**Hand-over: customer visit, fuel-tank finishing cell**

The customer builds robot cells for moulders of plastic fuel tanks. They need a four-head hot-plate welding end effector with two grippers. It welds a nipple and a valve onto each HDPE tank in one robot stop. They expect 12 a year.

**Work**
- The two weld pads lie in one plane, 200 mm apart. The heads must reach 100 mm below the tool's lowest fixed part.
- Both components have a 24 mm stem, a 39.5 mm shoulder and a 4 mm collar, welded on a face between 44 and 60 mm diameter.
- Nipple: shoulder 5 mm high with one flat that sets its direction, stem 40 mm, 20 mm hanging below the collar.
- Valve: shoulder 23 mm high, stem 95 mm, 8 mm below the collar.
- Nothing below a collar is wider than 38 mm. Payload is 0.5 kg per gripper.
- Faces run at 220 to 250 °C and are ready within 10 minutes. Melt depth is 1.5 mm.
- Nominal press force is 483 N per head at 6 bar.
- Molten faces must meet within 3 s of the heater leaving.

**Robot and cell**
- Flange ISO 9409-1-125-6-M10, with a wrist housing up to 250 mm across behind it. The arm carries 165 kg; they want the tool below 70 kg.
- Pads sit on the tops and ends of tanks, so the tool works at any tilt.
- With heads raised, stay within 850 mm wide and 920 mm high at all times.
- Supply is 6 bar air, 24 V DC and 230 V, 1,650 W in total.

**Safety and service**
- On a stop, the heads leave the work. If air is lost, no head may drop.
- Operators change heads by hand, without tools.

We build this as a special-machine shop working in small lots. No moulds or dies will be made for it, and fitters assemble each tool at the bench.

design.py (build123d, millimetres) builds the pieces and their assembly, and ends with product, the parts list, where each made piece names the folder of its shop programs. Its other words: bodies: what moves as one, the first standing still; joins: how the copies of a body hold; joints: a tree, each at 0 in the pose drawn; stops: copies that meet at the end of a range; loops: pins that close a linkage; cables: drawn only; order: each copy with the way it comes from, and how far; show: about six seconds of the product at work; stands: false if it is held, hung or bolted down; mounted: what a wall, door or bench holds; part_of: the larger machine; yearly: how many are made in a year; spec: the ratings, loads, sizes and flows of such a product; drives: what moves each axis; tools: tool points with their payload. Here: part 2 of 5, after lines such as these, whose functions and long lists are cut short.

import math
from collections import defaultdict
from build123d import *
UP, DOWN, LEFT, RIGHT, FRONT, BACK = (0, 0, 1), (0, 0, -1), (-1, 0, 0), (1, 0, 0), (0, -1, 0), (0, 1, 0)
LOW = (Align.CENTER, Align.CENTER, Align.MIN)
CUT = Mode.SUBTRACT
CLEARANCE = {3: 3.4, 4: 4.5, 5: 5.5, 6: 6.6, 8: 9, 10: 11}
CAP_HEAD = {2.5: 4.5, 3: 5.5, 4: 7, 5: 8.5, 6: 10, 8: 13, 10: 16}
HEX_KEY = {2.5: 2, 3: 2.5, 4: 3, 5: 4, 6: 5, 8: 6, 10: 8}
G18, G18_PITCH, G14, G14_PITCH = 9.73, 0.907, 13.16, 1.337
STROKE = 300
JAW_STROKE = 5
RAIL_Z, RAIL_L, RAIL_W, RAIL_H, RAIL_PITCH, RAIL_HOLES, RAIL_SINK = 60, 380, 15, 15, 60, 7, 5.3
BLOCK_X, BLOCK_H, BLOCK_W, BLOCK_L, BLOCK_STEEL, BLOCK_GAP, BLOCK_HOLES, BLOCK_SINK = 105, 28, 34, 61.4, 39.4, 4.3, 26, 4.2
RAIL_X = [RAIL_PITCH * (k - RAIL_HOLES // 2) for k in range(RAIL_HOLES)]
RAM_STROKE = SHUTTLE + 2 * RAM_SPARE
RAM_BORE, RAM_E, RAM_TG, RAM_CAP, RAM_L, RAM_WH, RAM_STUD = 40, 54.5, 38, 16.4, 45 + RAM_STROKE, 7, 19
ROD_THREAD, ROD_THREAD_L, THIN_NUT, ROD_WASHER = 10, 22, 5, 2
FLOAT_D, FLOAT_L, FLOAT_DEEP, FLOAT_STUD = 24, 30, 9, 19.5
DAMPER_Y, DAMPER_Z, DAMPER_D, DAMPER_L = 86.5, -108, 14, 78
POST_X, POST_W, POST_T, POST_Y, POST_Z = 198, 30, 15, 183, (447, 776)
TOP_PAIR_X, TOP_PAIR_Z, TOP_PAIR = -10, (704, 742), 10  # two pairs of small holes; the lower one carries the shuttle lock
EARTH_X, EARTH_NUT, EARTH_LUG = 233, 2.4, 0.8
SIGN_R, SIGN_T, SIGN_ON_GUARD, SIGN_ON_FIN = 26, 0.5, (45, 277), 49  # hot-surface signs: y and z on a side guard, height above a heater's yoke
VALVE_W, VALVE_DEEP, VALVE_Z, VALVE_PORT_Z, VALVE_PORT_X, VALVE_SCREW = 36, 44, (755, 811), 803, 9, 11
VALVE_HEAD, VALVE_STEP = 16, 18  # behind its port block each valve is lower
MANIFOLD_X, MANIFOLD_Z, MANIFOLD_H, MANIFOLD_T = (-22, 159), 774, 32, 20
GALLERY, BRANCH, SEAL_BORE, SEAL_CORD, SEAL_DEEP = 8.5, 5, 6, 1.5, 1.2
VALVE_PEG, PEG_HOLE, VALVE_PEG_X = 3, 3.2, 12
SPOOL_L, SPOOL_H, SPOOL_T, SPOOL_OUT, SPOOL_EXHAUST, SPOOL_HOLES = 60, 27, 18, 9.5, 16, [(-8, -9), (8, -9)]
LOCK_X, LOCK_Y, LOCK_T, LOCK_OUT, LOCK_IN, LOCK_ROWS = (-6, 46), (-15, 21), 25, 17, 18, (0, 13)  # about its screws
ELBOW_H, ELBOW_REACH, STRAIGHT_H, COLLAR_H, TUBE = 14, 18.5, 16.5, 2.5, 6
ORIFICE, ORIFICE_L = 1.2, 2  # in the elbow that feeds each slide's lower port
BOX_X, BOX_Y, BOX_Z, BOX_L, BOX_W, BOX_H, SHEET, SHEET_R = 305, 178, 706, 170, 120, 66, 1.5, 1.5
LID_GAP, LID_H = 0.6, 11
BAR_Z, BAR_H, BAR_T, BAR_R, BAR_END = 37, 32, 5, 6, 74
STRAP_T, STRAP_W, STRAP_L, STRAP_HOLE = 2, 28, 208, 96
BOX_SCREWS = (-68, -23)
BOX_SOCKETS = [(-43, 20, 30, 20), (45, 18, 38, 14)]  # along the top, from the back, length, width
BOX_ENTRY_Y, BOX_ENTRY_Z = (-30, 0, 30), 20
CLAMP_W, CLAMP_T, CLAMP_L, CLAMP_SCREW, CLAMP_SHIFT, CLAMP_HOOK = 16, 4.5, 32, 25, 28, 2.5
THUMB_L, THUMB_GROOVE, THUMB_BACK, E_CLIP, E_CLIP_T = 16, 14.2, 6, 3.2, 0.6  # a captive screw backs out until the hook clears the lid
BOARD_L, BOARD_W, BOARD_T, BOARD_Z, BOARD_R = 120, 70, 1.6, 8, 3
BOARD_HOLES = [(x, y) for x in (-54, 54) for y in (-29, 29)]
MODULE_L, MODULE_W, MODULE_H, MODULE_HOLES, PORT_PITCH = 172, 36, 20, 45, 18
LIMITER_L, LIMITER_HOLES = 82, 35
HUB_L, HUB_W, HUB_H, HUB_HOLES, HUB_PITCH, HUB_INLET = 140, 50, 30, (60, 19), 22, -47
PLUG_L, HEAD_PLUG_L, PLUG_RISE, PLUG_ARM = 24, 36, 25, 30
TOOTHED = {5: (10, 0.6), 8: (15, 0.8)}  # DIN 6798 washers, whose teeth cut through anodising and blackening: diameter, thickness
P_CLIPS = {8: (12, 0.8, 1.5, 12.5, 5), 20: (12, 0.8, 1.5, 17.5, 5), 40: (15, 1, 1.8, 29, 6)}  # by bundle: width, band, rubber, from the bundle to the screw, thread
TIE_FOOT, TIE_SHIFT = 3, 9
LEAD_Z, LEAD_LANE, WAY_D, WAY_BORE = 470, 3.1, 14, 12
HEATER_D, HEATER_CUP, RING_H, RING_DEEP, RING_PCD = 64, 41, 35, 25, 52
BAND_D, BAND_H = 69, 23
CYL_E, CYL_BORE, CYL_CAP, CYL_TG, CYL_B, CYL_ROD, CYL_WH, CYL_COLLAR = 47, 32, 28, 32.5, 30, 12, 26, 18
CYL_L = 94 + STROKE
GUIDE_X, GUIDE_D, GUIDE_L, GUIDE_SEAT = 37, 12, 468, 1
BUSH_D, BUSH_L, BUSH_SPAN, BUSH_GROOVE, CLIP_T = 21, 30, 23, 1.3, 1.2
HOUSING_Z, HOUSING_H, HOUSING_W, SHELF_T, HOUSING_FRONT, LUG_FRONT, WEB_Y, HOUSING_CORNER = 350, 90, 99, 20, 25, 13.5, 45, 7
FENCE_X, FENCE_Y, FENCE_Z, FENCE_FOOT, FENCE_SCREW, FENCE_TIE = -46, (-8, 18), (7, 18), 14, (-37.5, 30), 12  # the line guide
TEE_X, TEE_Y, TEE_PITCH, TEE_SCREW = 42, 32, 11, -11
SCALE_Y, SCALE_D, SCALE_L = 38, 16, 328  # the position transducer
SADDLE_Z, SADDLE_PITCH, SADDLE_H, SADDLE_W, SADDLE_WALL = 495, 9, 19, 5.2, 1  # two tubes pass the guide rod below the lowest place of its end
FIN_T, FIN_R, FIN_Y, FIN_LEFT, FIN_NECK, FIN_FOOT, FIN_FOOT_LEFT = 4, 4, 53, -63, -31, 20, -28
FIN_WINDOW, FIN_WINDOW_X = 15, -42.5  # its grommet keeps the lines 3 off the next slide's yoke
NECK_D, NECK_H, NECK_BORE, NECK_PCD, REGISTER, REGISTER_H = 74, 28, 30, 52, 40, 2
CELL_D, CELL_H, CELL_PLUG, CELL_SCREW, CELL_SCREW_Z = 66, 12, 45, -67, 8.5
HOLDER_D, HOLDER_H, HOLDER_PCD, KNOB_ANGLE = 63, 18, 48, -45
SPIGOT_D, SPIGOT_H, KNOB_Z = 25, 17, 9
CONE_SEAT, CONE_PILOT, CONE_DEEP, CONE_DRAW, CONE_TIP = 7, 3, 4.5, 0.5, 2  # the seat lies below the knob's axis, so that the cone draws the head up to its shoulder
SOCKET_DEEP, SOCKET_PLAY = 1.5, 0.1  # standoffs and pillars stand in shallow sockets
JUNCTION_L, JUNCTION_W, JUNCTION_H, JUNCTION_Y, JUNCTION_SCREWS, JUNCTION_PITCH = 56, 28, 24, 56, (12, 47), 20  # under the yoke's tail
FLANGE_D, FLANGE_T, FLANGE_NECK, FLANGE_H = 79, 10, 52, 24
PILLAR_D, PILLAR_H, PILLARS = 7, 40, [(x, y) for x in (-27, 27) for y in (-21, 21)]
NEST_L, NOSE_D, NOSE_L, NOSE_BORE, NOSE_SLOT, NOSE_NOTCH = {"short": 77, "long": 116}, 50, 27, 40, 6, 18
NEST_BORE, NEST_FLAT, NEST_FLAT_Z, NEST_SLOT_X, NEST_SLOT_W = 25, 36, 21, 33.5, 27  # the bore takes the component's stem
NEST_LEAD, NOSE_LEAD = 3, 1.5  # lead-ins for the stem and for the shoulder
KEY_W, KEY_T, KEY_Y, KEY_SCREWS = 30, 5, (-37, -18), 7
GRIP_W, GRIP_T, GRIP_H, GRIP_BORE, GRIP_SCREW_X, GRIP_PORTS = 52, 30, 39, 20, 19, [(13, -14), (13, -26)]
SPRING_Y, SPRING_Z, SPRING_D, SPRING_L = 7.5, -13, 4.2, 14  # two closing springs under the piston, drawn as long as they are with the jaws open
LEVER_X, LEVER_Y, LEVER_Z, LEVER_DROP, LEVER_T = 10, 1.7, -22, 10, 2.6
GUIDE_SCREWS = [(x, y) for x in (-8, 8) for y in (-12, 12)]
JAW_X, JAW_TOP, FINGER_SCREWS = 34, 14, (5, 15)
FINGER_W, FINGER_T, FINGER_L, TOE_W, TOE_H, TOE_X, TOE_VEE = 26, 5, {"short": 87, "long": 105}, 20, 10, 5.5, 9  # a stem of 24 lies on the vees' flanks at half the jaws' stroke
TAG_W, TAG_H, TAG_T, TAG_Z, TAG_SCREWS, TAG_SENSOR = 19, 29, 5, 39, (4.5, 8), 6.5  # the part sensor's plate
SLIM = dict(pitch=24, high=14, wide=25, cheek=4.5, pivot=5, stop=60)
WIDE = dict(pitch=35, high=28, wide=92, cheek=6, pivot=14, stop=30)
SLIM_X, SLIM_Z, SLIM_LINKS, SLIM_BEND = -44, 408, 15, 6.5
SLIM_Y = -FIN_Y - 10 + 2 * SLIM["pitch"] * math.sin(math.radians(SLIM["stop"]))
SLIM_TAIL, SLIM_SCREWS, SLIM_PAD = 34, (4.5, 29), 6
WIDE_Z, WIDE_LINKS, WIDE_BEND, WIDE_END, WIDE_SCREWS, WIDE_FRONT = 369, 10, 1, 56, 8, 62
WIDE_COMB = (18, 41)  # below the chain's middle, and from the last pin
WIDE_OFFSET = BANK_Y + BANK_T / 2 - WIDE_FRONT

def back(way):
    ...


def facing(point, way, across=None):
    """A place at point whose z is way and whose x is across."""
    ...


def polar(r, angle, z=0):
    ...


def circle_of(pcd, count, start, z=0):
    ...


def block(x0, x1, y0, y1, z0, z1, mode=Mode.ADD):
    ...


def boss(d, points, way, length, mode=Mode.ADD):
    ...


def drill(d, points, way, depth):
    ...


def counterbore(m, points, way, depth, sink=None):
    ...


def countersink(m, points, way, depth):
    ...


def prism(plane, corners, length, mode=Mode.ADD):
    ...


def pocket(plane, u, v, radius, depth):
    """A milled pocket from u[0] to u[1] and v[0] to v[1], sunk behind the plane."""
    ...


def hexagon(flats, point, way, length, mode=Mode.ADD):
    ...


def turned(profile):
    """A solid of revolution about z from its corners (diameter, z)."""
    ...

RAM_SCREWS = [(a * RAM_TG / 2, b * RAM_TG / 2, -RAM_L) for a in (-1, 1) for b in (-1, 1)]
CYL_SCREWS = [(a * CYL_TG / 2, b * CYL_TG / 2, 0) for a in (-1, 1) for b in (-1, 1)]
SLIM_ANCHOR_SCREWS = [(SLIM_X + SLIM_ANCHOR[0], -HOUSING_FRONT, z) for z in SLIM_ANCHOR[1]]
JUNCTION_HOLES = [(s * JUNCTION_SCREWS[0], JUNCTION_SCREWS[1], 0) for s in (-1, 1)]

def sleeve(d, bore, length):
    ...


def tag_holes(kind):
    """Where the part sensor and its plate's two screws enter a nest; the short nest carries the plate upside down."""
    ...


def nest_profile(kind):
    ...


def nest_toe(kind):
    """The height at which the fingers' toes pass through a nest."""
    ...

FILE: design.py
def nest(kind):
    """Takes the component's stem, and presses on its flange: the weld force goes through the pillars, past the jaws."""
    end, r = -NEST_L[kind], FLANGE_D / 2
    toe, (sensor, screws) = nest_toe(kind), tag_holes(kind)
    with BuildPart() as body:
        turned(nest_profile(kind))
        block(-r, r, -r, -NEST_FLAT, end, -NEST_FLAT_Z, CUT)
        for side in (-1, 1):
            block(side * NEST_SLOT_X, side * r, -NEST_SLOT_W / 2, NEST_SLOT_W / 2, end, 0, CUT)
        pocket(Plane.YZ.offset(r), (-TOE_W / 2 - 2, TOE_W / 2 + 2), (toe - TOE_H / 2 - 2, toe + TOE_H / 2 + 2), 5.5, 2 * r)
        drill(4, [(x, y, 0) for x, y in PILLARS], DOWN, 13)
        drill(PILLAR_D + SOCKET_PLAY, [(x, y, 0) for x, y in PILLARS], DOWN, SOCKET_DEEP)
        drill(8.5, sensor, BACK, NEST_FLAT)
        drill(3, screws, BACK, 9)
        if kind == "long":
            block(-NOSE_SLOT / 2, NOSE_SLOT / 2, -r, r, end - NOSE_L, end - NOSE_L + NOSE_NOTCH, CUT)
        else:
            block(-r, r, -r, KEY_Y[1], end, end + KEY_T, CUT)
            drill(3, [(s * KEY_SCREWS, sum(KEY_Y) / 2, end + KEY_T) for s in (-1, 1)], UP, 8)
    return body.part


def make_short_nest():
    return nest("short")


def make_long_nest():
    return nest("long")


def make_nest_key():
    """Stands 2 into the nest's recess, and clocks the component by the flat on its shoulder."""
    with BuildPart() as key:
        block(-KEY_W / 2, KEY_W / 2, *KEY_Y, 0, KEY_T)
        chamfer(key.edges().filter_by(Axis.X).sort_by_distance((0, KEY_Y[1], 0))[0], NOSE_LEAD)
        countersink(3, [(s * KEY_SCREWS, sum(KEY_Y) / 2, 0) for s in (-1, 1)], UP, KEY_T)
    return key.part


def finger(kind):
    length, reach = FINGER_L[kind], TOE_X - JAW_X
    with BuildPart() as part:
        block(0, FINGER_T, -FINGER_W / 2, FINGER_W / 2, -length, 0)
        block(reach, 0, -TOE_W / 2, TOE_W / 2, -length, TOE_H - length)
        prism(Plane.XY.offset(-length), [(reach, -TOE_VEE), (reach + TOE_VEE, 0), (reach, TOE_VEE)], TOE_H, CUT)  # centres the stem
        drill(CLEARANCE[4], [(0, 0, -z) for z in FINGER_SCREWS], RIGHT, FINGER_T)
    return part.part


def make_short_finger():
    return finger("short")


def make_long_finger():
    return finger("long")


def make_sensor_plate():
    with BuildPart() as plate:
        block(-TAG_W / 2, TAG_W / 2, -TAG_T, 0, -TAG_H / 2, TAG_H / 2)
        fillet(plate.edges().filter_by(Axis.Y), 2)
        drill(8, [(0, 0, TAG_SENSOR)], FRONT, TAG_T)
        counterbore(3, [(s * TAG_SCREWS[0], -TAG_T, -TAG_SCREWS[1]) for s in (-1, 1)], BACK, TAG_T, 3)
    return plate.part


# ---------------------------------------------------------------- outrigger and sensor box

def make_outrigger_bar():
    """Its zero is the screw in the post; the short leg turns toward the front and carries the box."""
    out, front = BOX_X - STRAP_T - POST_X, BAR_END - POST_Y
    with BuildPart() as bar:
        prism(Plane.XY.offset(-BAR_H / 2), [(-POST_W / 2, 0), (-POST_W / 2, -BAR_T), (out - BAR_T, -BAR_T), (out - BAR_T, front), (out, front), (out, 0)], BAR_H)
        for corner, radius in (((out, 0, 0), BAR_R + BAR_T), ((out - BAR_T, -BAR_T, 0), BAR_R)):
            fillet(bar.edges().filter_by(Axis.Z).sort_by_distance(corner)[0], radius)
        drill(CLEARANCE[6], [(0, 0, 0)], FRONT, BAR_T)
        drill(CLEARANCE[6], [(out, BOX_Y + y - POST_Y, 0) for y in BOX_SCREWS], LEFT, BAR_T)
    return bar.part


def make_box_strap():
    with BuildPart() as strap:
        block(-STRAP_L / 2, STRAP_L / 2, -STRAP_W / 2, STRAP_W / 2, 0, STRAP_T)
        fillet(strap.edges().filter_by(Axis.Z), 3)
        drill(CLEARANCE[5], [(x, 0, 0) for x in (*BOX_SCREWS, -STRAP_HOLE, STRAP_HOLE)], UP, STRAP_T)
    return strap.part


TRAY_GAP, TRAY_RELIEF = 0.3, 1


def tray(length, width, height):
    """A floor with four folded walls; the corners are relieved and left open by a hair."""
    bend = SHEET + SHEET_R
    with BuildPart() as part:
        block(bend - length / 2, length / 2 - bend, bend - width / 2, width / 2 - bend, 0, SHEET)
        for angle, out, span in ((0, length, width), (90, width, length), (180, length, width), (270, width, length)):
            across = Plane(polar(out / 2 - bend, angle), x_dir=polar(1, angle), z_dir=polar(1, angle - 90))
            with BuildSketch(across):
                with Locations((0, bend)):
                    Circle(bend)
                    Circle(SHEET_R, mode=CUT)
                Rectangle(bend, bend, align=Align.MIN, mode=Mode.INTERSECT)
                with Locations((SHEET_R, bend)):
                    Rectangle(SHEET, TRAY_RELIEF, align=Align.MIN)
            extrude(amount=span / 2 - bend, both=True)
            with BuildSketch(across):
                with Locations((SHEET_R, bend + TRAY_RELIEF)):
                    Rectangle(SHEET, height - bend - TRAY_RELIEF, align=Align.MIN)
            extrude(amount=span / 2 - SHEET - TRAY_GAP, both=True)
    return part.part


CLAMP_PLACES = [((-BOX_L / 2, 0), LEFT), ((BOX_L / 2, 0), RIGHT), ((CLAMP_SHIFT, BOX_W / 2), BACK), ((-CLAMP_SHIFT, -BOX_W / 2), FRONT)]
BOX_NUTS = [(x, s * BAR_Z) for x in BOX_SCREWS for s in (-1, 1)]
CLINCH_HOLE = {3: 4.2, 4: 5.4, 5: 6.4}
ENTRY_D = 12.2


def make_sensor_box():
    with BuildPart() as box:
        add(tray(BOX_L, BOX_W, BOX_H))
        drill(CLINCH_HOLE[5], [(x, y, 0) for x, y in BOX_NUTS], UP, SHEET)
        drill(CLINCH_HOLE[3], [(x, y, 0) for x, y in BOARD_HOLES], UP, SHEET)
        for point, out in CLAMP_PLACES:
            drill(CLINCH_HOLE[4], [(*point, BOX_H - CLAMP_SCREW)], back(out), SHEET)
        for x, z, length, width in BOX_SOCKETS:
            block(x - length / 2, x + length / 2, BOX_W / 2 - SHEET, BOX_W / 2, z - width / 2, z + width / 2, CUT)
        drill(ENTRY_D, [(BOX_L / 2, y, BOX_ENTRY_Z) for y in BOX_ENTRY_Y], LEFT, SHEET)
    return box.part


LID_L, LID_W = BOX_L + 2 * (SHEET + LID_GAP), BOX_W + 2 * (SHEET + LID_GAP)
LID_RISE = SHEET_R - math.sqrt(SHEET_R ** 2 - (SHEET_R - LID_GAP) ** 2)  # the lid rests on the box's rim by its bends
CLAMP_RELIEF = SHEET + LID_GAP + 0.3


def make_box_lid():
    return tray(LID_L, LID_W, LID_H)


def make_lid_clamp():
    """Its zero is its screw, on the box's wall; the hook reaches over the lid."""
    hook = CLAMP_SCREW + SHEET + LID_RISE
    with BuildPart() as clamp:
        block(CLAMP_SCREW - CLAMP_L, hook + CLAMP_HOOK, -CLAMP_W / 2, CLAMP_W / 2, 0, CLAMP_T)
        block(hook, hook + CLAMP_HOOK, -CLAMP_W / 2, CLAMP_W / 2, -CLAMP_HOOK - 1, 0)
        block(hook - LID_H - 2, hook, -CLAMP_W / 2, CLAMP_W / 2, 0, CLAMP_RELIEF, CUT)
        drill(CLEARANCE[5], [(0, 0, 0)], UP, CLAMP_T)  # wide, so that the hook can be pressed home on the lid
    return clamp.part


def make_supply_board():
    """Fuses the sensor and valve rails, carries the two stop relays, and passes the bus to the two I/O modules."""
    with BuildPart() as board:
        block(-BOARD_L / 2, BOARD_L / 2, -BOARD_W / 2, BOARD_W / 2, 0, BOARD_T)
        fillet(board.edges().filter_by(Axis.Z), BOARD_R)
        drill(3.2, [(x, y, 0) for x, y in BOARD_HOLES], UP, BOARD_T)
    return board.part


# ---------------------------------------------------------------- standard parts

O = [(0, 0, 0)]


def make_screw(kind, m, length):
    tip = min(0.12 * m, 0.6)
    shank = [(0, -length), (m - 2 * tip, -length), (m, tip - length)]
    with BuildPart() as screw:
        if kind == "ISO4762":
            turned(shank + [(m, 0), (CAP_HEAD[m], 0), (CAP_HEAD[m], 0.9 * m), (0.9 * CAP_HEAD[m], m), (0, m)])
            hexagon(HEX_KEY[m], (0, 0, m), DOWN, 0.55 * m, CUT)
        elif kind == "ISO10642":
            turned(shank + [(m, -0.62 * m), (2.24 * m, 0), (0, 0)])
            hexagon(HEX_KEY[m] * 0.8, (0, 0, 0), DOWN, 0.44 * m, CUT)
        elif kind == "ISO7380":
            d, h = (10.5 if m == 6 else 1.9 * m), 0.55 * m
            turned(shank + [(m, 0), (d, 0), (d, 0.15 * h), (0.9 * d, 0.4 * h), (0.42 * d, h), (0, h)])
            hexagon(HEX_KEY[m] * 0.75, (0, 0, h), DOWN, 0.6 * h, CUT)
        else:
            turned(shank + [(m, 0), (0, 0)])
            hexagon(CAP_HEAD[m], (0, 0, 0), UP, 4)
    return screw.part


def make_nut(m, flats, height):
    with BuildPart() as nut:
        hexagon(flats, (0, 0, 0), UP, height)
        drill(m, O, UP, height)
    return nut.part


def make_dowel(d, length):
    with BuildPart() as dowel:
        turned([(0, 0), (0.8 * d, 0), (d, 0.1 * d), (d, length - 0.1 * d), (0.8 * d, length), (0, length)])
    return dowel.part


def make_clinch_nut(m, d):
    with BuildPart() as nut:
        turned([(m, -0.9), (CLINCH_HOLE[m], -0.9), (CLINCH_HOLE[m], 0), (d, 0), (d, 2), (m, 2)])
    return nut.part


def make_thumb_screw():
    low, high = -THUMB_GROOVE - E_CLIP_T - 0.05, -THUMB_GROOVE
    with BuildPart() as screw:
        turned([(0, -THUMB_L), (3.4, -THUMB_L), (4, 0.3 - THUMB_L), (4, low), (E_CLIP, low), (E_CLIP, high), (4, high), (4, 0), (8, 0), (8, 6), (15, 6), (16, 6.5), (16, 9), (15, 9.5), (0, 9.5)])
    return screw.part


def make_e_clip():
    with BuildPart() as clip:
        boss(7, O, UP, E_CLIP_T)
        drill(E_CLIP, O, UP, E_CLIP_T)
        block(0, 4, -1.35, 1.35, 0, E_CLIP_T, CUT)
    return clip.part


def make_hot_sign():
    """Its black print is left out."""
    with BuildPart() as sign:
        prism(Plane.XY, [polar(SIGN_R, angle)[:2] for angle in (90, 210, 330)], SIGN_T)
        fillet(sign.edges().filter_by(Axis.Z), 3)
    return sign.part


KNOB_THREAD = 28


def make_knob():
    with BuildPart() as knob:
        turned([(0, -KNOB_THREAD), (CONE_TIP, -KNOB_THREAD), (6, 3 - CONE_TIP / 2 - KNOB_THREAD), (6, 0), (12, 0), (12, 4), (21, 5), (23, 7), (23, 11), (19, 13), (0, 13)])
        drill(7, circle_of(27, 6, 0), UP, 13)
    return knob.part


def rail_section(length, play):
    w, n, h = RAIL_W / 2 + play, 5.5 + play, RAIL_H
    half = [(w, -play), (w, h * 0.45), (n, h * 0.58), (n, h * 0.68), (w, h * 0.8), (w, h * 0.95 + play), (w - h * 0.05, h + play)]
    with BuildPart() as bar:
        prism(Plane.YZ.offset(-length / 2), half + [(-y, z) for y, z in half[::-1]], length)
    return bar.part


def make_rail():
    with BuildPart() as rail:
        add(rail_section(RAIL_L, 0))
        drill(CLEARANCE[4], [(x, 0, 0) for x in RAIL_X], UP, RAIL_H)
        drill(7.5, [(x, 0, RAIL_H) for x in RAIL_X], DOWN, RAIL_SINK)
    return rail.part


RAIL_BLOCK_TAPS = [(a * BLOCK_HOLES / 2, b * BLOCK_HOLES / 2, BLOCK_H) for a in (-1, 1) for b in (-1, 1)]


def make_rail_block():
    with BuildPart() as carriage:
        block(-BLOCK_STEEL / 2, BLOCK_STEEL / 2, -BLOCK_W / 2, BLOCK_W / 2, BLOCK_GAP, BLOCK_H)
        block(-BLOCK_L / 2, BLOCK_L / 2, 0.5 - BLOCK_W / 2, BLOCK_W / 2 - 0.5, BLOCK_GAP, BLOCK_H - 1.2)
        add(rail_section(BLOCK_L, 0.15), mode=CUT)
        drill(4, RAIL_BLOCK_TAPS, DOWN, 5)
    return carriage.part


def make_ball_bush():
    with BuildPart() as bush:
        end = [(GUIDE_D + 0.04, 0.63), (17.4, 0.63), (17.4, 0), (BUSH_D - 0.84, 0), (BUSH_D, 0.42)]
        groove = [(d, (BUSH_L - BUSH_SPAN) / 2 + z) for d, z in ((BUSH_D, 0), (BUSH_D - 1, 0), (BUSH_D - 1, BUSH_GROOVE), (BUSH_D, BUSH_GROOVE))]
        turned(end + groove + [(d, BUSH_L - z) for d, z in (end + groove)[::-1]])
    return bush.part


def make_circlip():
    inner = (BUSH_D - 1) / 2
    with BuildPart() as ring:
        with BuildSketch():
            with Locations((0, -0.5)):
                Circle(inner + 2.1)
            with Locations((0, inner + 1)):
                Rectangle(11.6, 5.5)
            Circle(inner, mode=CUT)
            with Locations((0, inner)):
                Rectangle(3.6, inner, mode=CUT)
            with Locations((-3.8, inner + 1.7), (3.8, inner + 1.7)):
                Circle(1, mode=CUT)
        extrude(amount=CLIP_T / 2, both=True)
    return ring.part


CYL_PORTS = [(0, CYL_E / 2, -CYL_CAP / 2), (0, CYL_E / 2, CYL_CAP / 2 - CYL_L)]


def make_slide_cylinder():
    with BuildPart() as body:
        for z in (-CYL_CAP, -CYL_L):
            block(-CYL_E / 2, CYL_E / 2, -CYL_E / 2, CYL_E / 2, z, z + CYL_CAP)
        fillet(body.edges().filter_by(Axis.Z), 4.7)
        with BuildSketch(Plane.XY.offset(-CYL_CAP)):
            RectangleRounded(CYL_E - 3, CYL_E - 3, 5.6)
            with PolarLocations(CYL_E / 2 - 1.5, 2):
                Rectangle(6, 5.2, mode=CUT)  # sensor slots
            with PolarLocations(CYL_E / 2 - 4, 2):
                Rectangle(1.6, 7.5, mode=CUT)
        extrude(amount=2 * CYL_CAP - CYL_L)
        boss(CYL_B, O, UP, CYL_COLLAR)
        boss(CYL_B, [(0, 0, -CYL_L)], DOWN, 4)
        drill(CYL_BORE, [(0, 0, -CYL_CAP)], DOWN, CYL_L - 2 * CYL_CAP)
        drill(CYL_ROD + 0.2, [(0, 0, CYL_COLLAR)], DOWN, CYL_COLLAR + CYL_CAP)
        drill(6, CYL_SCREWS, DOWN, 16)
        drill(6, [(x, y, -CYL_L) for x, y, _ in CYL_SCREWS], UP, 16)
        drill(G18, CYL_PORTS, FRONT, 10)
        drill(4, CYL_PORTS, FRONT, 14)
        drill(4, [(0, 11, -CYL_CAP / 2)], DOWN, CYL_CAP / 2)
        drill(4, [(0, 11, CYL_CAP / 2 - CYL_L)], UP, CYL_CAP / 2)
        drill(5, [(-14, y, z) for _, y, z in CYL_PORTS], FRONT, 1.5)  # cushion screws
    return body.part


def piston_rod(bore, low, high, shoulder, stud):
    tip = shoulder + stud
    with BuildPart() as rod:
        turned([(0, low), (bore - 0.2, low), (bore - 0.2, high), (CYL_ROD, high), (CYL_ROD, shoulder), (ROD_THREAD, shoulder), (ROD_THREAD, tip - 0.8), (ROD_THREAD - 1.6, tip), (0, tip)])
    return rod.part


def make_slide_piston():
    return piston_rod(CYL_BORE, CYL_CAP - CYL_L + 0.1, -CYL_CAP - STROKE - 0.1, CYL_WH, ROD_THREAD_L)


RAM_PORTS = [(0, RAM_E / 2, -RAM_CAP / 2), (0, RAM_E / 2, RAM_CAP / 2 - RAM_L)]
RAM_BARREL = RAM_E - 0.6


def make_shuttle_cylinder():
    with BuildPart() as body:
        for z in (-RAM_CAP, -RAM_L):
            block(-RAM_E / 2, RAM_E / 2, -RAM_E / 2, RAM_E / 2, z, z + RAM_CAP)
        fillet(body.edges().filter_by(Axis.Z), 5.5)
        with BuildSketch(Plane.XY.offset(-RAM_CAP)):
            RectangleRounded(RAM_BARREL, RAM_BARREL, 5.5)
            with PolarLocations(RAM_BARREL / 2, 2):
                Rectangle(6, 5.2, mode=CUT)  # sensor slots
        extrude(amount=2 * RAM_CAP - RAM_L)
        drill(RAM_BORE, [(0, 0, -RAM_CAP)], DOWN, RAM_L - 2 * RAM_CAP)
        drill(CYL_ROD + 0.2, O, DOWN, RAM_CAP)
        drill(6, RAM_SCREWS, UP, 12)
        drill(6, [(x, y, 0) for x, y, _ in RAM_SCREWS], DOWN, 12)
        drill(G18, RAM_PORTS, FRONT, 7.5)
        drill(4, RAM_PORTS, FRONT, 15)
        drill(4, [(0, 14, -RAM_CAP / 2)], DOWN, RAM_CAP / 2)
        drill(4, [(0, 14, RAM_CAP / 2 - RAM_L)], UP, RAM_CAP / 2)
    return body.part


def make_shuttle_piston():
    return piston_rod(RAM_BORE, RAM_CAP - RAM_L + 0.1, -RAM_CAP - RAM_STROKE - 0.1, RAM_WH, RAM_STUD)


def make_floating_joint():
    """Its stud floats and swivels, so that no side load reaches the cylinder. Socket and stud are drawn as one"""
    with BuildPart() as joint:
        turned([(0, 10), (FLOAT_D - 2, 10), (FLOAT_D, 11), (FLOAT_D, FLOAT_L - 6), (FLOAT_D - 2, FLOAT_L - 5), (ROD_THREAD, FLOAT_L - 5),
                (ROD_THREAD, FLOAT_L + FLOAT_STUD - 0.8), (ROD_THREAD - 1.6, FLOAT_L + FLOAT_STUD), (0, FLOAT_L + FLOAT_STUD)])
        hexagon(17, (0, 0, 0), UP, 10)
        hexagon(11, (0, 0, FLOAT_L), DOWN, 5)
        drill(ROD_THREAD, O, UP, FLOAT_DEEP + 0.5)
    return joint.part


def make_shock_absorber():
    with BuildPart() as damper:
        turned([(0, 0), (DAMPER_D - 2, 0), (DAMPER_D, -1), (DAMPER_D, 1 - DAMPER_L), (DAMPER_D - 2, -DAMPER_L), (0, -DAMPER_L)])
    return damper.part


def make_slot_switch():
    """Its foot is clamped in the barrel's slot; x = 0 is the barrel's side."""
    with BuildPart() as switch:
        block(-3, 0, -2.6, 2.6, -7, 7)
        block(0, 4, -8, 20, -7, 7)
        boss(4, [(5, -8, -5)], (0, 2, 0.8), 28)
    return switch.part


def make_tube_clip():
    """Its three prongs grip the barrel's slot, and it holds two tubes against the barrel, off the guide rod."""
    half = SADDLE_W / 2
    with BuildPart() as clip:
        block(-3, TUBE + SADDLE_WALL, -half, half, -SADDLE_H / 2, SADDLE_H / 2)
        for z in (-SADDLE_PITCH / 2, SADDLE_PITCH / 2):
            block(-3, TUBE / 2, -half, half, z - TUBE / 2, z + TUBE / 2, CUT)
            drill(TUBE, [(TUBE / 2, -half, z)], BACK, SADDLE_W)
    return clip.part


def make_transducer():
    with BuildPart() as body:
        turned([(5.1, -12), (12, -12), (12, 0), (SCALE_D, 0), (SCALE_D, SCALE_L), (12, SCALE_L), (12, SCALE_L + 12), (0, SCALE_L + 12), (0, SCALE_L - 4), (5.1, SCALE_L - 4)])
    return body.part


def make_transducer_rod():
    """z = 0 is the yoke's top."""
    with BuildPart() as rod:
        turned([(0, -8), (3, -8), (4, -7.5), (4, 6), (5, 6), (5, 415), (0, 415)])
    return rod.part


def make_load_cell():
    """Its two loaded faces and the web between them are drawn as one ring."""
    with BuildPart() as cell:
        boss(CELL_D, O, UP, CELL_H)
        boss(11, [polar(CELL_D / 2 - 1, CELL_PLUG, CELL_H / 2)], polar(1, CELL_PLUG), 24)
        hexagon(11.5, polar(CELL_D / 2 + 3, CELL_PLUG, CELL_H / 2), polar(1, CELL_PLUG), 8)
        drill(SPIGOT_D, O, UP, CELL_H)
        drill(REGISTER, O, UP, REGISTER_H + 0.5)
        drill(REGISTER, [(0, 0, CELL_H)], DOWN, REGISTER_H + 0.5)
        counterbore(5, circle_of(NECK_PCD, 4, 45), UP, CELL_H)
        drill(5, circle_of(HOLDER_PCD, 4, 0), UP, CELL_H)
        drill(3, [polar(CELL_D / 2, CELL_SCREW, CELL_SCREW_Z)], polar(-1, CELL_SCREW), 7)
    return cell.part


BAND_LUG = HEATER_D / 2 + 5.5


def make_band_heater():
    """Its terminal cap faces -y; the clamp screw crosses the slit at +y."""
    with BuildPart() as band:
        boss(BAND_D, O, UP, BAND_H)
        block(-5.5, 5.5, HEATER_D / 2, BAND_LUG + 3, BAND_H / 2 - 5, BAND_H / 2 + 5)
        boss(9, [(0, 1 - BAND_D / 2, BAND_H / 2)], FRONT, 4)
        drill(HEATER_D, O, UP, BAND_H)
        block(-1.5, 1.5, 0, BAND_D, 0, BAND_H, CUT)
        drill(CLEARANCE[3], [(0, BAND_LUG, BAND_H / 2)], RIGHT, 6)
        drill(3, [(0, BAND_LUG, BAND_H / 2)], LEFT, 6)
    return band.part


PROBE_OUT, PROBE_TAIL = 5.5, 24


def make_temperature_probe():
    with BuildPart() as probe:
        boss(4, O, DOWN, 5)
        hexagon(7, (0, 0, 0), UP, 3)
        boss(6, [(0, 0, 3)], UP, 5)
        boss(4.5, [(0, 0, PROBE_OUT)], RIGHT, PROBE_TAIL)
    return probe.part


PART_SENSOR_OUT, PART_PLUG_RISE, PART_PLUG_ARM = 20, 12, 18


def make_part_sensor():
    with BuildPart() as sensor:
        turned([(0, -28), (8, -28), (8, PART_SENSOR_OUT), (0, PART_SENSOR_OUT)])
        hexagon(13, (0, 0, 0), UP, 4)
    return sensor.part


def make_part_sensor_plug():
    """Its nut is turned by hand on the sensor's threaded end, which lies at z = 0."""
    with BuildPart() as plug:
        boss(10, [(0, 0, -5)], UP, 11)
        boss(9, [(0, 0, 6)], UP, PART_PLUG_RISE - 1.5)
        boss(8, [(0, 0, PART_PLUG_RISE)], RIGHT, PART_PLUG_ARM)
        drill(8, [(0, 0, -5)], UP, 5)
    return plug.part


# The parallel gripper: a piston rocks two pinned levers, whose tips drive the jaws along a guide. z = 0 is its mounting face.
CROSS_PIN_Z, GUIDE_Z = LEVER_Z + JAW_STROKE / 2, LEVER_Z - LEVER_DROP + 2


def make_gripper_body():
    with BuildPart() as body:
        block(-GRIP_W / 2, GRIP_W / 2, -GRIP_T / 2, GRIP_T / 2, GUIDE_Z, 0)
        drill(GRIP_BORE, [(0, 0, -2)], DOWN, 11)
        drill(8.1, [(0, 0, -2)], DOWN, GRIP_H)
        drill(SPRING_D + 0.2, [(0, s * SPRING_Y, SPRING_Z) for s in (-1, 1)], DOWN, SPRING_L)
        block(-18, 18, -3.2, 3.2, GUIDE_Z, -15, CUT)
        boss(3, [(s * LEVER_X, -4, LEVER_Z) for s in (-1, 1)], BACK, 8)
        drill(5, [(s * GRIP_SCREW_X, 0, 0) for s in (-1, 1)], DOWN, 10)
        drill(5, [(x, -GRIP_T / 2, z) for x, z in GRIP_PORTS], BACK, 5)
        drill(2.5, [(x, y, GUIDE_Z) for x, y in GUIDE_SCREWS], UP, 7)
    return body.part


def make_gripper_guide():
    with BuildPart() as guide:
        block(-GRIP_W / 2, GRIP_W / 2, -GRIP_T / 2, GRIP_T / 2, -GRIP_H, GUIDE_Z)
        block(-GRIP_W / 2, GRIP_W / 2, -8.05, 8.05, GUIDE_Z - 6.1, GUIDE_Z, CUT)
        drill(3.1, [(-GRIP_W / 2, s * 8, GUIDE_Z - 3) for s in (-1, 1)], RIGHT, GRIP_W)  # ball tracks
        drill(2.7, [(x, y, -GRIP_H) for x, y in GUIDE_SCREWS], UP, GRIP_H)
        drill(4.8, [(x, y, -GRIP_H) for x, y in GUIDE_SCREWS], UP, 2.7)
    return guide.part


def make_gripper_piston():
    with BuildPart() as piston:
        turned([(0, -2.1), (GRIP_BORE - 0.1, -2.1), (GRIP_BORE - 0.1, -7.9), (8, -7.9), (8, CROSS_PIN_Z - 2.5), (0, CROSS_PIN_Z - 2.5)])
        block(-5, 5, -3.05, 3.05, CROSS_PIN_Z - 3, CROSS_PIN_Z + 4.6, CUT)
        boss(3, [(0, -3.5, CROSS_PIN_Z)], BACK, 7)
    return piston.part


LEVER_TIP = (-JAW_STROKE / 2, -LEVER_DROP)


def make_gripper_lever():
    """About its pivot, with the jaws closed."""
    rise = math.degrees(math.atan2(JAW_STROKE / 2, LEVER_X))
    with BuildPart() as lever:
        with BuildSketch(Plane.XZ):
            Circle(3.5)
            with Locations(Rotation(0, 0, 180 - rise)):
                Rectangle(LEVER_X + 2, 6, align=(Align.MIN, Align.CENTER))
                with Locations((LEVER_X + 2, 0)):
                    SlotOverall(9, 3.06, mode=CUT)
            with Locations(Rotation(0, 0, 270 - rise)):
                Rectangle(LEVER_DROP, 3, align=(Align.MIN, Align.CENTER))
            with Locations(LEVER_TIP):
                Circle(2.5)
            Circle(1.53, mode=CUT)
        extrude(amount=LEVER_T / 2, both=True)
    return lever.part


def make_gripper_jaw():
    tip = LEVER_X + LEVER_TIP[0]
    with BuildPart() as jaw:
        block(1, GRIP_W / 2 + 1, -8, 8, GUIDE_Z - 6.05, GUIDE_Z - 0.05)
        boss(3, [(2, s * 8, GUIDE_Z - 3) for s in (-1, 1)], RIGHT, 19)  # a row of balls on each side
        block(GRIP_W / 2 + 1, JAW_X, -FINGER_W / 2, FINGER_W / 2, GUIDE_Z - 6.05, -JAW_TOP)
        block(tip - 2.53, tip + 2.53, -3.2, 3.2, GUIDE_Z - 7, GUIDE_Z, CUT)
        drill(4, [(JAW_X, 0, -JAW_TOP - z) for z in FINGER_SCREWS], LEFT, 7)
    return jaw.part


# Air fittings and valves: z = 0 is the face that they seat on.

def small_elbow(thread, tube, d, height, reach):
    with BuildPart() as elbow:
        boss(thread, O, DOWN, min(6, thread - 1))
        hexagon(min(d + 0.2, thread + 3.3), (0, 0, 0), UP, 4.5)
        boss(d - 0.6, [(0, 0, 4.5)], UP, height - 4.5)
        with Locations((0, 0, height)):
            Sphere(d / 2 - 0.1)
        boss(d, [(0, 0, height)], RIGHT, reach)
        drill(tube + 0.2, [(reach, 0, height)], LEFT, reach - 4)
        drill(min(tube - 2, 7), [(0, 0, -6)], UP, height + 6 + tube / 4)
        drill(tube - 2.4, [(0, 0, height)], RIGHT, 5)
    return elbow.part


def small_straight(thread, tube, d, height):
    with BuildPart() as fitting:
        boss(thread, O, DOWN, 6)
        hexagon(d + 1.2, (0, 0, 0), UP, 5)
        boss(d, [(0, 0, 5)], UP, height - 5)
        drill(tube + 0.2, [(0, 0, height)], DOWN, height - 2)
        drill(tube - 1.5, [(0, 0, 3)], DOWN, 9)
    return fitting.part


def port_thread():
    turned([(0, -6), (G18 - 1.09, -6), (G18, -5.46), (G18, 0), (0, 0)])
    hexagon(13, (0, 0, 0), UP, 5)


def make_elbow_stud():
    with BuildPart() as stud:
        port_thread()
        boss(6.2, O, UP, 9)  # the body swivels on this
        boss(6.9, [(0, 0, 8.4)], UP, 0.6)
        drill(4.2, [(0, 0, -6)], UP, 15)
    return stud.part


def make_restrictor_stud():
    """Meters the air that lifts a slide, whose upper chamber has none to brake it after a soak. The lip that frees the way back is left out"""
    with BuildPart() as stud:
        add(make_elbow_stud())
        boss(5, O, UP, ORIFICE_L)
        drill(ORIFICE, O, UP, ORIFICE_L)
    return stud.part


ELBOW_MOUTH = (ELBOW_REACH, 0, ELBOW_H)


def tube_socket(mouth, way):
    """Room for the tube, and for the sleeve of the collar that frees it."""
    drill(TUBE + 0.2, [mouth], way, 14.5)
    drill(TUBE + 2, [mouth], way, 6)
    drill(TUBE + 2.7, [Vector(mouth) + Vector(way) * 4.1], way, 1.9)


def make_elbow_body():
    with BuildPart() as body:
        boss(12.8, [(0, 0, 5.1)], UP, ELBOW_H - 5.1)
        with Locations(facing((0, 0, ELBOW_H), RIGHT, UP)):
            Cylinder(6.4, ELBOW_REACH, align=LOW)
            Sphere(6.4)
        chamfer(body.faces().sort_by(Axis.X)[-1].edges(), 0.6)
        drill(6.3, [(0, 0, 5)], UP, 4.1)
        drill(7, [(0, 0, 8.35)], UP, 0.75)
        drill(4.2, [(0, 0, 5)], UP, ELBOW_H - 5)
        drill(4.2, [(0, 0, ELBOW_H)], RIGHT, ELBOW_REACH)
        tube_socket(ELBOW_MOUTH, LEFT)
    return body.part


def release_collar(mouth, out):
    with BuildPart() as collar:
        boss(TUBE + 1.9, [mouth], back(out), 4.5)
        boss(TUBE + 2.6, [Vector(mouth) - Vector(out) * 4.5], out, 0.35)
        boss(TUBE + 1.9, [mouth], out, COLLAR_H)
        boss(TUBE + 4, [Vector(mouth) + Vector(out) * 1.1], out, COLLAR_H - 1.1)
        drill(TUBE + 0.2, [Vector(mouth) + Vector(out) * COLLAR_H], back(out), 7)
    return collar.part


def make_elbow_collar():
    return release_collar(ELBOW_MOUTH, RIGHT)


def make_straight_fitting():
    with BuildPart() as fitting:
        port_thread()
        turned([(0, 0), (11.8, 0), (11.8, STRAIGHT_H - 0.6), (10.6, STRAIGHT_H), (0, STRAIGHT_H)])
        drill(4.5, [(0, 0, -6)], UP, 9)
        tube_socket((0, 0, STRAIGHT_H), DOWN)
    return fitting.part


def make_straight_fitting_collar():
    return release_collar((0, 0, STRAIGHT_H), UP)


def make_check_valve_collar():
    return release_collar((0, 0, 0), UP)


def make_plug(thread, length, d, height):
    with BuildPart() as plug:
        boss(thread, O, DOWN, length)
        boss(d, O, UP, height)
        hexagon(5, (0, 0, height), DOWN, height, CUT)
    return plug.part


CHECK_H, CHECK_WAY = 13.5, polar(1, 65)
CHECK_MAIN, CHECK_PILOT = ((11, -2, CHECK_H), 50), ((-10, 24, CHECK_H), 20)  # where each tube socket starts, and its length


def make_check_valve():
    """Shuts the lower chamber until the upper line has pressure: the slide stays up when the air is lost."""
    across = Vector(CHECK_PILOT[0]) - Vector(CHECK_MAIN[0])
    with BuildPart() as valve:
        port_thread()
        boss(15, [(0, 0, 5)], UP, 16)
        boss(6, [(0, 0, 21)], UP, 1)  # release button
        boss(10.5, [CHECK_MAIN[0]], across.normalized(), across.length)
        for (start, length), d in ((CHECK_MAIN, 13), (CHECK_PILOT, 12)):
            boss(d, [Vector(start) - Vector(CHECK_WAY) * 6], CHECK_WAY, length + 6)
            tube_socket(Vector(start) + Vector(CHECK_WAY) * length, back(CHECK_WAY))
        drill(4.2, [(0, 0, -6)], UP, 20)
    return valve.part


def make_throttle_valve():
    """Lets air in freely and meters it out; its needle is locked by a nut."""
    with BuildPart() as valve:
        port_thread()
        boss(14, [(0, 0, 5)], UP, 17)
        boss(12.8, [(0, 0, ELBOW_H)], RIGHT, ELBOW_REACH)
        hexagon(9, (0, 0, 22), UP, 3)
        turned([(0, 25), (4, 25), (4, 28), (9, 28), (9, 33), (0, 33)])
        drill(4.2, [(0, 0, -6)], UP, ELBOW_H + 8)
        drill(3, [(0, 0, ELBOW_H)], RIGHT, ELBOW_REACH)
        drill(TUBE + 0.2, [ELBOW_MOUTH], LEFT, 14.5)
    return valve.part


def push_in_ports(mouths, out):
    """Tube sockets with their release collars, in the face of a block."""
    boss(TUBE + 4, mouths, out, COLLAR_H)
    drill(TUBE + 0.2, [Vector(p) + Vector(out) * COLLAR_H for p in mouths], back(out), 14.5)


LOCK_INLETS, LOCK_OUTLETS = [(LOCK_X[1], y, LOCK_IN) for y in LOCK_ROWS], [(LOCK_OUT, y, LOCK_T) for y in LOCK_ROWS]


def make_shuttle_lock():
    with BuildPart() as lock:
        block(*LOCK_X, *LOCK_Y, 0, LOCK_T)
        chamfer(lock.edges().filter_by(Axis.Z), 1)
        push_in_ports(LOCK_INLETS, RIGHT)
        push_in_ports(LOCK_OUTLETS, UP)
        boss(6, [(LOCK_OUT, LOCK_Y[1], LOCK_T / 2)], BACK, 4)  # release button
        drill(CLEARANCE[3], [(0, s * TOP_PAIR, 0) for s in (-1, 1)], UP, LOCK_T)
    return lock.part


TEE_PORTS = [(0, k * TEE_PITCH, MODULE_H) for k in (-1, 0, 1)]


def make_pilot_tee():
    """Splits a slide's upper line between the cylinder and the check valve's pilot."""
    with BuildPart() as tee:
        block(TEE_SCREW - 5, 7, -TEE_PITCH - 6, TEE_PITCH + 6, 0, MODULE_H)
        fillet(tee.edges().filter_by(Axis.Z), 3)
        push_in_ports(TEE_PORTS, UP)
        drill(4, TEE_PORTS, DOWN, MODULE_H - 4)
        drill(5, [(0, -TEE_PITCH - 3, 4)], BACK, 2 * TEE_PITCH + 6)
        drill(CLEARANCE[4], [(TEE_SCREW, 0, 0)], UP, MODULE_H)
    return tee.part

VALVE_PORTS = [(s * VALVE_PORT_X, 0, VALVE_PORT_Z - MANIFOLD_Z) for s in (-1, 1)]


def make_slide_valve():
    """A 5/3 valve with its own pressure regulator; without current its spring feeds the lower port and vents the upper. About its supply port; y = 0 lies on the top plate."""
    with BuildPart() as valve:
        block(-VALVE_W / 2, VALVE_W / 2, 0, VALVE_DEEP, VALVE_Z[0] - MANIFOLD_Z, VALVE_Z[1] - MANIFOLD_Z)
        chamfer(valve.edges().filter_by(Axis.Y), 2)
        block(-VALVE_W / 2, VALVE_W / 2, VALVE_HEAD, VALVE_DEEP, VALVE_Z[1] - VALVE_STEP - MANIFOLD_Z, VALVE_Z[1] - MANIFOLD_Z, CUT)
        drill(G18, VALVE_PORTS, BACK, 8)
        drill(CLEARANCE[4], [(0, 0, s * VALVE_SCREW) for s in (-1, 1)], BACK, VALVE_DEEP)
        drill(BRANCH, [(0, VALVE_DEEP, 0)], FRONT, 10)
        drill(SEAL_BORE + 2 * SEAL_CORD, [(0, VALVE_DEEP, 0)], FRONT, SEAL_DEEP)
        boss(VALVE_PEG, [(s * VALVE_PEG_X, 0, 0) for s in (-1, 1)], FRONT, VALVE_PEG - 0.5)
    return valve.part


def make_valve_plug():
    with BuildPart() as plug:
        prism(Plane.XZ.offset(-16), [(-12, 0), (13, 0), (-6, 12)], 14)
    return plug.part


def spool_ports(out):
    """The outlets of a solenoid valve, or its supply between two exhausts."""
    return [(x, SPOOL_H / 2, SPOOL_T / 2) for x in (-SPOOL_OUT, SPOOL_OUT)] if out else [(x, -SPOOL_H / 2, SPOOL_T / 2) for x in (0, -SPOOL_EXHAUST, SPOOL_EXHAUST)]


def make_solenoid_valve():
    with BuildPart() as valve:
        block(-SPOOL_L / 2 - 5, SPOOL_L / 2 + 12, -SPOOL_H / 2, SPOOL_H / 2, 0, SPOOL_T)
        drill(G18, spool_ports(True), FRONT, 8)
        drill(G18, spool_ports(False), BACK, 8)
        drill(3.3, [(x, y, 0) for x, y in SPOOL_HOLES], UP, SPOOL_T)
    return valve.part


COIL_X, COIL_PLUG = SPOOL_L / 2 + 25, 34


def make_valve_coil():
    with BuildPart() as coil:
        block(COIL_X - 13, COIL_X + 13, -9, 13, 0.5, SPOOL_T - 0.5)
        fillet(coil.edges().filter_by(Axis.X), 3)
        boss(14, [(COIL_X, -9, SPOOL_T / 2)], FRONT, COIL_PLUG - 9)
    return coil.part


# Electrics

MODULE_SOCKETS = [(k * PORT_PITCH, s * PORT_PITCH / 2, MODULE_H) for k in range(4, -5, -1) for s in (-1, 1)]
BUS_SOCKET = (MODULE_L / 2, 0, MODULE_H / 2)
LIMITER_SOCKETS = [(-4 - k * PORT_PITCH, s * PORT_PITCH / 2, MODULE_H) for k in (0, 1) for s in (-1, 1)]
HUB_SOCKETS = [(HUB_INLET + 32 + k * HUB_PITCH, 0, HUB_H) for k in range(4)]
HUB_SCREWS = [(s * HUB_HOLES[0], -s * HUB_HOLES[1], HUB_H) for s in (-1, 1)]
JUNCTION_SOCKETS = [(k * JUNCTION_PITCH, JUNCTION_Y + 2, -JUNCTION_H) for k in (0, -1, 1)]
JUNCTION_ENTRIES = [(-JUNCTION_L / 2, JUNCTION_Y + y, z) for z in (-7, -17) for y in (-6, 6)]
M8_DEEP, M12_DEEP = 6, 8


def sensor_block(length, sockets, holes):
    block(-length / 2, length / 2, -MODULE_W / 2, MODULE_W / 2, 0, MODULE_H)
    drill(8, sockets, DOWN, M8_DEEP)
    drill(CLEARANCE[4], [(s * holes, 0, 0) for s in (-1, 1)], UP, MODULE_H)


def make_io_module():
    with BuildPart() as module:
        sensor_block(MODULE_L, MODULE_SOCKETS, MODULE_HOLES)
        drill(12, [BUS_SOCKET], LEFT, M12_DEEP)
    return module.part


def make_limiter_hub():
    """Holds no electronics: it passes the four limit Pt100 to one M12 plug of the dress pack."""
    with BuildPart() as hub:
        sensor_block(LIMITER_L, LIMITER_SOCKETS, LIMITER_HOLES)
        boss(12, [(PORT_PITCH, 0, MODULE_H)], UP, 12)
        drill(10, [(PORT_PITCH, 0, MODULE_H + 12)], DOWN, M12_DEEP)
    return hub.part


def make_heater_hub():
    with BuildPart() as hub:
        block(-HUB_L / 2, HUB_L / 2, -HUB_W / 2, HUB_W / 2, 0, HUB_H)
        fillet(hub.edges().filter_by(Axis.Z), 4)
        drill(12, HUB_SOCKETS, DOWN, M12_DEEP)
        boss(23, [(HUB_INLET, 0, HUB_H)], UP, 20)  # takes the dress pack's M23 power plug, whose nut is 28 across
        drill(20, [(HUB_INLET, 0, HUB_H + 20)], DOWN, 15)
        counterbore(4, HUB_SCREWS, DOWN, HUB_H, HUB_H - MODULE_H)
    return hub.part


def make_junction_box():
    """The chain's mains cable and Pt100 leads end in it, and the head plugs into it from below. z = 0 lies on the yoke."""
    with BuildPart() as box:
        block(-JUNCTION_L / 2, JUNCTION_L / 2, JUNCTION_Y - JUNCTION_W / 2, JUNCTION_Y + JUNCTION_W / 2, -JUNCTION_H, 0)
        fillet(box.edges().filter_by(Axis.Z), 3)
        boss(8, JUNCTION_ENTRIES, LEFT, 3)  # glands
        drill(12, JUNCTION_SOCKETS[:1], UP, M12_DEEP)
        drill(8, JUNCTION_SOCKETS[1:], UP, M8_DEEP)
        counterbore(4, [(x, y, -JUNCTION_H) for x, y, _ in JUNCTION_HOLES], UP, JUNCTION_H, JUNCTION_H - MODULE_H)
    return box.part


def straight_plug(thread, deep, nut, length):
    with BuildPart() as plug:
        turned([(0, 0.5 - deep), (thread, 0.5 - deep), (thread, 0), (nut, 0), (nut, length / 3), (nut - 1.5, length / 3), (nut - 1.5, length - 6), (nut / 2, length), (0, length)])
    return plug.part


def angled_plug():
    with BuildPart() as plug:
        turned([(0, 0.5 - M12_DEEP), (12, 0.5 - M12_DEEP), (12, 0), (15, 0), (15, 12), (13.5, 12), (13.5, PLUG_RISE + 7), (0, PLUG_RISE + 7)])
        boss(11, [(0, 0, PLUG_RISE)], RIGHT, PLUG_ARM)
    return plug.part


def make_service_socket(length, width):
    with BuildPart() as socket:
        block(-length / 2 - 1, length / 2 + 1, -width / 2 - 1, width / 2 + 1, 0, 0.6)
        block(0.1 - length / 2, length / 2 - 0.1, 0.1 - width / 2, width / 2 - 0.1, -12, 0)
        for side in (-1, 1):
            prism(Plane.XZ.offset(-3), [(side * (length / 2 - 0.2), -SHEET - 0.05), (side * (length / 2 + 0.4), -SHEET - 0.05), (side * (length / 2 - 0.2), -7)], 6)
        block(2 - length / 2, length / 2 - 2, 2 - width / 2, width / 2 - 2, -8, 1, CUT)
    return socket.part


def make_gland():
    with BuildPart() as gland:
        turned([(7, -8), (12, -8), (12, 5.5), (16.7, 5.5), (16.7, 16), (15.9, 17.1), (12, 22), (7, 22)])
        hexagon(15, (0, 0, 0), UP, 3.5)
        drill(7, O, UP, 4)
    return gland.part


def make_bus_socket():
    with BuildPart() as socket:
        turned([(0, -9), (12, -9), (12, 14), (10, 14), (10, 6), (0, 6)])
        hexagon(15, (0, 0, 0), UP, 4)
    return socket.part


def lug_end(m):
    """Where the wire leaves the ring terminal of a screw of size m."""
    return 3 * m + 1, 0, 1.7


def ring_terminal(m):
    end = lug_end(m)
    with BuildPart() as lug:
        boss(2 * m, O, UP, EARTH_LUG)
        block(0, m + 3, -1.5, 1.5, 0, EARTH_LUG)
        boss(2 * end[2], [end], LEFT, 2 * m - 1)
        drill(m + 0.2, O, UP, EARTH_LUG)
    return lug.part


def toothed_washer(m):
    return sleeve(TOOTHED[m][0], m + 0.3, TOOTHED[m][1])


def line_bush(length):
    """Lines a hole that tubes and leads pass; z = 0 is under its collar."""
    with BuildPart() as bush:
        turned([(WAY_BORE, -length), (WAY_D - 0.6, -length), (WAY_D, 1 - length), (WAY_D, 0), (WAY_D + 3, 0), (WAY_D + 3, 1), (WAY_BORE + 1, 1), (WAY_BORE, 0.5)])
    return bush.part


def clip_rise(d):
    """The height of a bundle's axis in its P-clip."""
    return d / 2 + sum(P_CLIPS[d][1:3])


def p_clip(d):
    """The bundle runs along y, and the screw lies toward +x. Band and rubber are drawn as one"""
    width, band, _, reach, m = P_CLIPS[d]
    axis = [(0, -width / 2, clip_rise(d))]
    with BuildPart() as clip:
        boss(2 * clip_rise(d) - 0.1, axis, BACK, width)
        block(0, reach + width / 2, -width / 2, width / 2, 0, 2 * band)
        fillet(clip.edges().filter_by(Axis.Z).group_by(Axis.X)[-1], 0.4 * width)
        drill(d, axis, BACK, width)
        drill(m + 0.3, [(reach, 0, 0)], UP, 2 * band)
    return clip.part


def make_window_grommet():
    with BuildPart() as grommet:
        for side, z, thick in ((FIN_WINDOW + 2, -1, 1), (FIN_WINDOW, 0, FIN_T), (FIN_WINDOW + 2, FIN_T, 1)):
            with BuildSketch(Plane.XY.offset(z)):
                RectangleRounded(side, side, 3 + (side - FIN_WINDOW) / 2)
                RectangleRounded(FIN_WINDOW - 3, FIN_WINDOW - 3, 1.5, mode=CUT)
            extrude(amount=thick)
    return grommet.part


def tie_loop(width, low, high, aside, y, radius=2):
    with BuildSketch(Plane.XZ.offset(-y)) as loop:
        with Locations((aside, (low + high) / 2)):
            RectangleRounded(width + 2, high - low + 2, radius + 1)
            RectangleRounded(width, high - low, radius, mode=CUT)
    extrude(loop.sketch, 2, both=True)


def cable_tie(width, low, high, aside=0, m=None):
    """A tie on its mount, which is self-adhesive unless it takes a screw of size m. The bundle runs along y, from low to high above the mount's face."""
    y = TIE_SHIFT if m else 0
    with BuildPart() as tie:
        block(-7.5, 7.5, -7.5, max(7.5, y + 4), 0, TIE_FOOT if m else 1)
        block(-4, 4, y - 3, y + 3, 0, low - 0.5)
        tie_loop(width, low, high, aside, y)
        if m and low < TIE_FOOT + m:
            countersink(m, [(0, 0, TIE_FOOT)], DOWN, TIE_FOOT)
        elif m:
            drill(CLEARANCE[m], O, UP, TIE_FOOT)
    return tie.part


def make_strain_relief_tie():
    with BuildPart() as tie:
        tie_loop(10, *FENCE_Z, FENCE_X + SHEET - 5, FENCE_TIE, 0.05)
    return tie.part


# Energy chains: the pins lie along x, a link runs along z, and the chain bends toward -y.

def cheeks(chain, z0, z1, layer="whole", eye=None):
    """Both side plates from z0 to z1: their inner half, their outer half or the whole; eye rounds one end."""
    outer, half = chain["wide"] / 2, chain["high"] / 2
    x0, x1 = {"whole": (outer - chain["cheek"], outer), "inner": (outer - chain["cheek"], outer - chain["cheek"] / 2 - 0.05), "outer": (outer - chain["cheek"] / 2 + 0.05, outer)}[layer]
    for side in (-1, 1):
        block(side * x0, side * x1, -half, half, z0, z1)
        if eye is not None:
            boss(chain["high"], [(side * x0, 0, eye)], (side, 0, 0), x1 - x0)
            if layer == "inner":
                boss(chain["pivot"], [(side * x0, 0, eye)], (side, 0, 0), chain["cheek"] - 0.5)
            else:
                drill(chain["pivot"] + 0.1, [(side * x0, 0, eye)], (side, 0, 0), x1 - x0)


def crossbar(chain, side, z0, z1):
    half = chain["high"] / 2
    block(1 - chain["wide"] / 2, chain["wide"] / 2 - 1, side * half, side * (half - chain["high"] / 10), z0, z1)


def swing(chain):
    return chain["high"] / 2 + 0.3


def make_link(chain):
    pitch = chain["pitch"]
    with BuildPart() as link:
        cheeks(chain, 0, swing(chain), "inner", 0)
        cheeks(chain, swing(chain), pitch - swing(chain))
        cheeks(chain, pitch - swing(chain), pitch, "outer", pitch)
        for side in (-1, 1):
            crossbar(chain, side, swing(chain), pitch - swing(chain))
    return link.part


def make_slim_fixed_end():
    face = -HOUSING_FRONT - SLIM_Y
    with BuildPart() as end:
        cheeks(SLIM, -swing(SLIM), 0, "outer", 0)
        cheeks(SLIM, -22, -swing(SLIM))
        block(-SLIM["wide"] / 2, SLIM["wide"] / 2, -SLIM["high"] / 2, face, HOUSING_Z + 1 - SLIM_Z, -14)
        drill(CLEARANCE[3], [(x - SLIM_X, face, z + HOUSING_Z - SLIM_Z) for x, _, z in SLIM_ANCHOR_SCREWS], FRONT, 4)
    return end.part


def make_slim_moving_end():
    with BuildPart() as end:
        cheeks(SLIM, 0, swing(SLIM), "inner", 0)
        cheeks(SLIM, swing(SLIM), SLIM_TAIL)
        crossbar(SLIM, 1, swing(SLIM), 16)
        block(-SLIM["wide"] / 2, SLIM["wide"] / 2, -10, SLIM_PAD - 10, 22, SLIM_TAIL)
        drill(CLEARANCE[3], [(s * SLIM_SCREWS[0], -10, SLIM_SCREWS[1]) for s in (-1, 1)], BACK, SLIM_PAD)
    return end.part


WIDE_FOOT = 4


def make_wide_end(way):
    """way is 1 for the moving end and -1 for the fixed one. The lines leave through the upper cheek."""
    half, side = WIDE["high"] / 2, WIDE["wide"] / 2
    with BuildPart() as end:
        cheeks(WIDE, 0, way * swing(WIDE), "inner" if way > 0 else "outer", 0)
        cheeks(WIDE, way * swing(WIDE), way * WIDE_END)
        crossbar(WIDE, 1, way * swing(WIDE), way * WIDE_END)
        block(-side, side, -half, half, way * (WIDE_END - WIDE_FOOT), way * WIDE_END)
        block(-side, WIDE["cheek"] - side, 2.8 - half, half - 2.8, way * (swing(WIDE) + 1), way * (WIDE_END - WIDE_FOOT), CUT)
        countersink(5, [(s * WIDE_SCREWS, -WIDE_OFFSET, way * (WIDE_END - WIDE_FOOT)) for s in (-1, 1)], (0, 0, way), WIDE_FOOT)
        boss(7, [(WIDE_COMB[0], half, way * WIDE_COMB[1])], BACK, 1)  # the strain relief's stud, between its two tie slots
        for z in (WIDE_COMB[1] - 8, WIDE_COMB[1] + 8):
            block(WIDE_COMB[0] + 1, WIDE_COMB[0] + 11, half - 3, half, way * (z - 2), way * (z + 2), CUT)
    return end.part


# ---------------------------------------------------------------- where each copy goes, in the order of assembly

PLACES, BODIES, JOINS, ORDER = defaultdict(list), defaultdict(list), [], []
SCREW_KINDS = {"Cap": "ISO4762", "Countersunk": "ISO10642", "Button": "ISO7380"}
FITTINGS = {"Elbow": ["Elbow stud", "Elbow body", "Elbow collar"], "Restrictor": ["Restrictor stud", "Restrictor body", "Restrictor collar"], "Straight fitting": ["Straight fitting", "Straight fitting collar"]}
CLIP_NAMES = {8: "Lead clip", 20: "Loom clip", 40: "Dress pack clip"}
SLIDES = ["left gripper", "left heater", "right heater", "right gripper"]


def turn(place, way):
    return [round(v, 6) for v in (place * Pos(*way)).position - place.position]


def spot(place, point):
    return tuple(round(v, 3) for v in (place * Pos(*point)).position)


class Bench:
    """Fits copies to one body. Places and directions are counted from base."""

    def __init__(self, body, base=Location(), steps=ORDER):
        self.body, self.base, self.steps = body, base, steps

    def at(self, place):
        return Bench(self.body, self.base * place, self.steps)

    def copy(self, piece, place, body=None):
        PLACES[piece].append(self.base * (place if isinstance(place, Location) else Pos(*place)))
        BODIES[body or self.body].append(name := f"{piece}-{len(PLACES[piece])}")
        return name

    def step(self, names, side, travel):
        self.steps.append({"put": names, "from": turn(self.base, side), "travel": travel} if side else {"put": names})
        return names

    def put(self, piece, places, side=None, travel=40):
        return self.step([self.copy(piece, p) for p in places], side, travel)

    def unit(self, parts, side=None, travel=40):
        return self.step([self.copy(*part) for part in parts], side, travel)

    def screw(self, size, points, way, kind="Cap"):
        """Screws whose heads bear at points and whose shanks point along way."""
        return self.put(f"{kind} screw {size}", [facing(p, back(way)) for p in points], back(way), int(size.split("x")[1]) + 12)

    def fitting(self, piece, point, out, across=None):
        parts = self.unit([(part, facing(point, out, across)) for part in FITTINGS.get(piece, [piece])], out, 12)
        JOINS.extend([a, b, "snap"] for a, b in zip(parts[1:], parts))

    def clip(self, d, screw, out, toward):
        """A P-clip on the face out, whose bundle lies from its screw toward that side."""
        _, band, _, reach, m = P_CLIPS[d]
        self.put(CLIP_NAMES[d], [facing(moved([screw], toward, reach)[0], out, back(toward))], out)
        self.screw(f"M{m}x10", moved([screw], out, 2 * band), back(out))

    def earth(self, place, size="M5x12", kind="Cap"):
        """An earth point: a toothed washer, one wire's terminal, and a screw that holds nothing else."""
        point = self.at(place)
        point.put("Toothed washer", O, UP, 10)
        point.put("Earth terminal", [(0, 0, TOOTHED[5][1])], UP, 10)
        point.screw(size, [(0, 0, TOOTHED[5][1] + EARTH_LUG)], DOWN, kind)

    def plugs(self, sockets, out=UP):
        self.put("Sensor plug", [facing(p, out) for p in sockets], out, 12)

    def aside(self):
        return Bench(self.body, self.base, [])

    def take(self, name, group, side, travel):
        self.steps.append({"group": name, "steps": group.steps})
        self.step([f"@{name}"], side, travel)


def moved(points, way, distance):
    return [tuple(a + b * distance for a, b in zip(p, way)) for p in points]
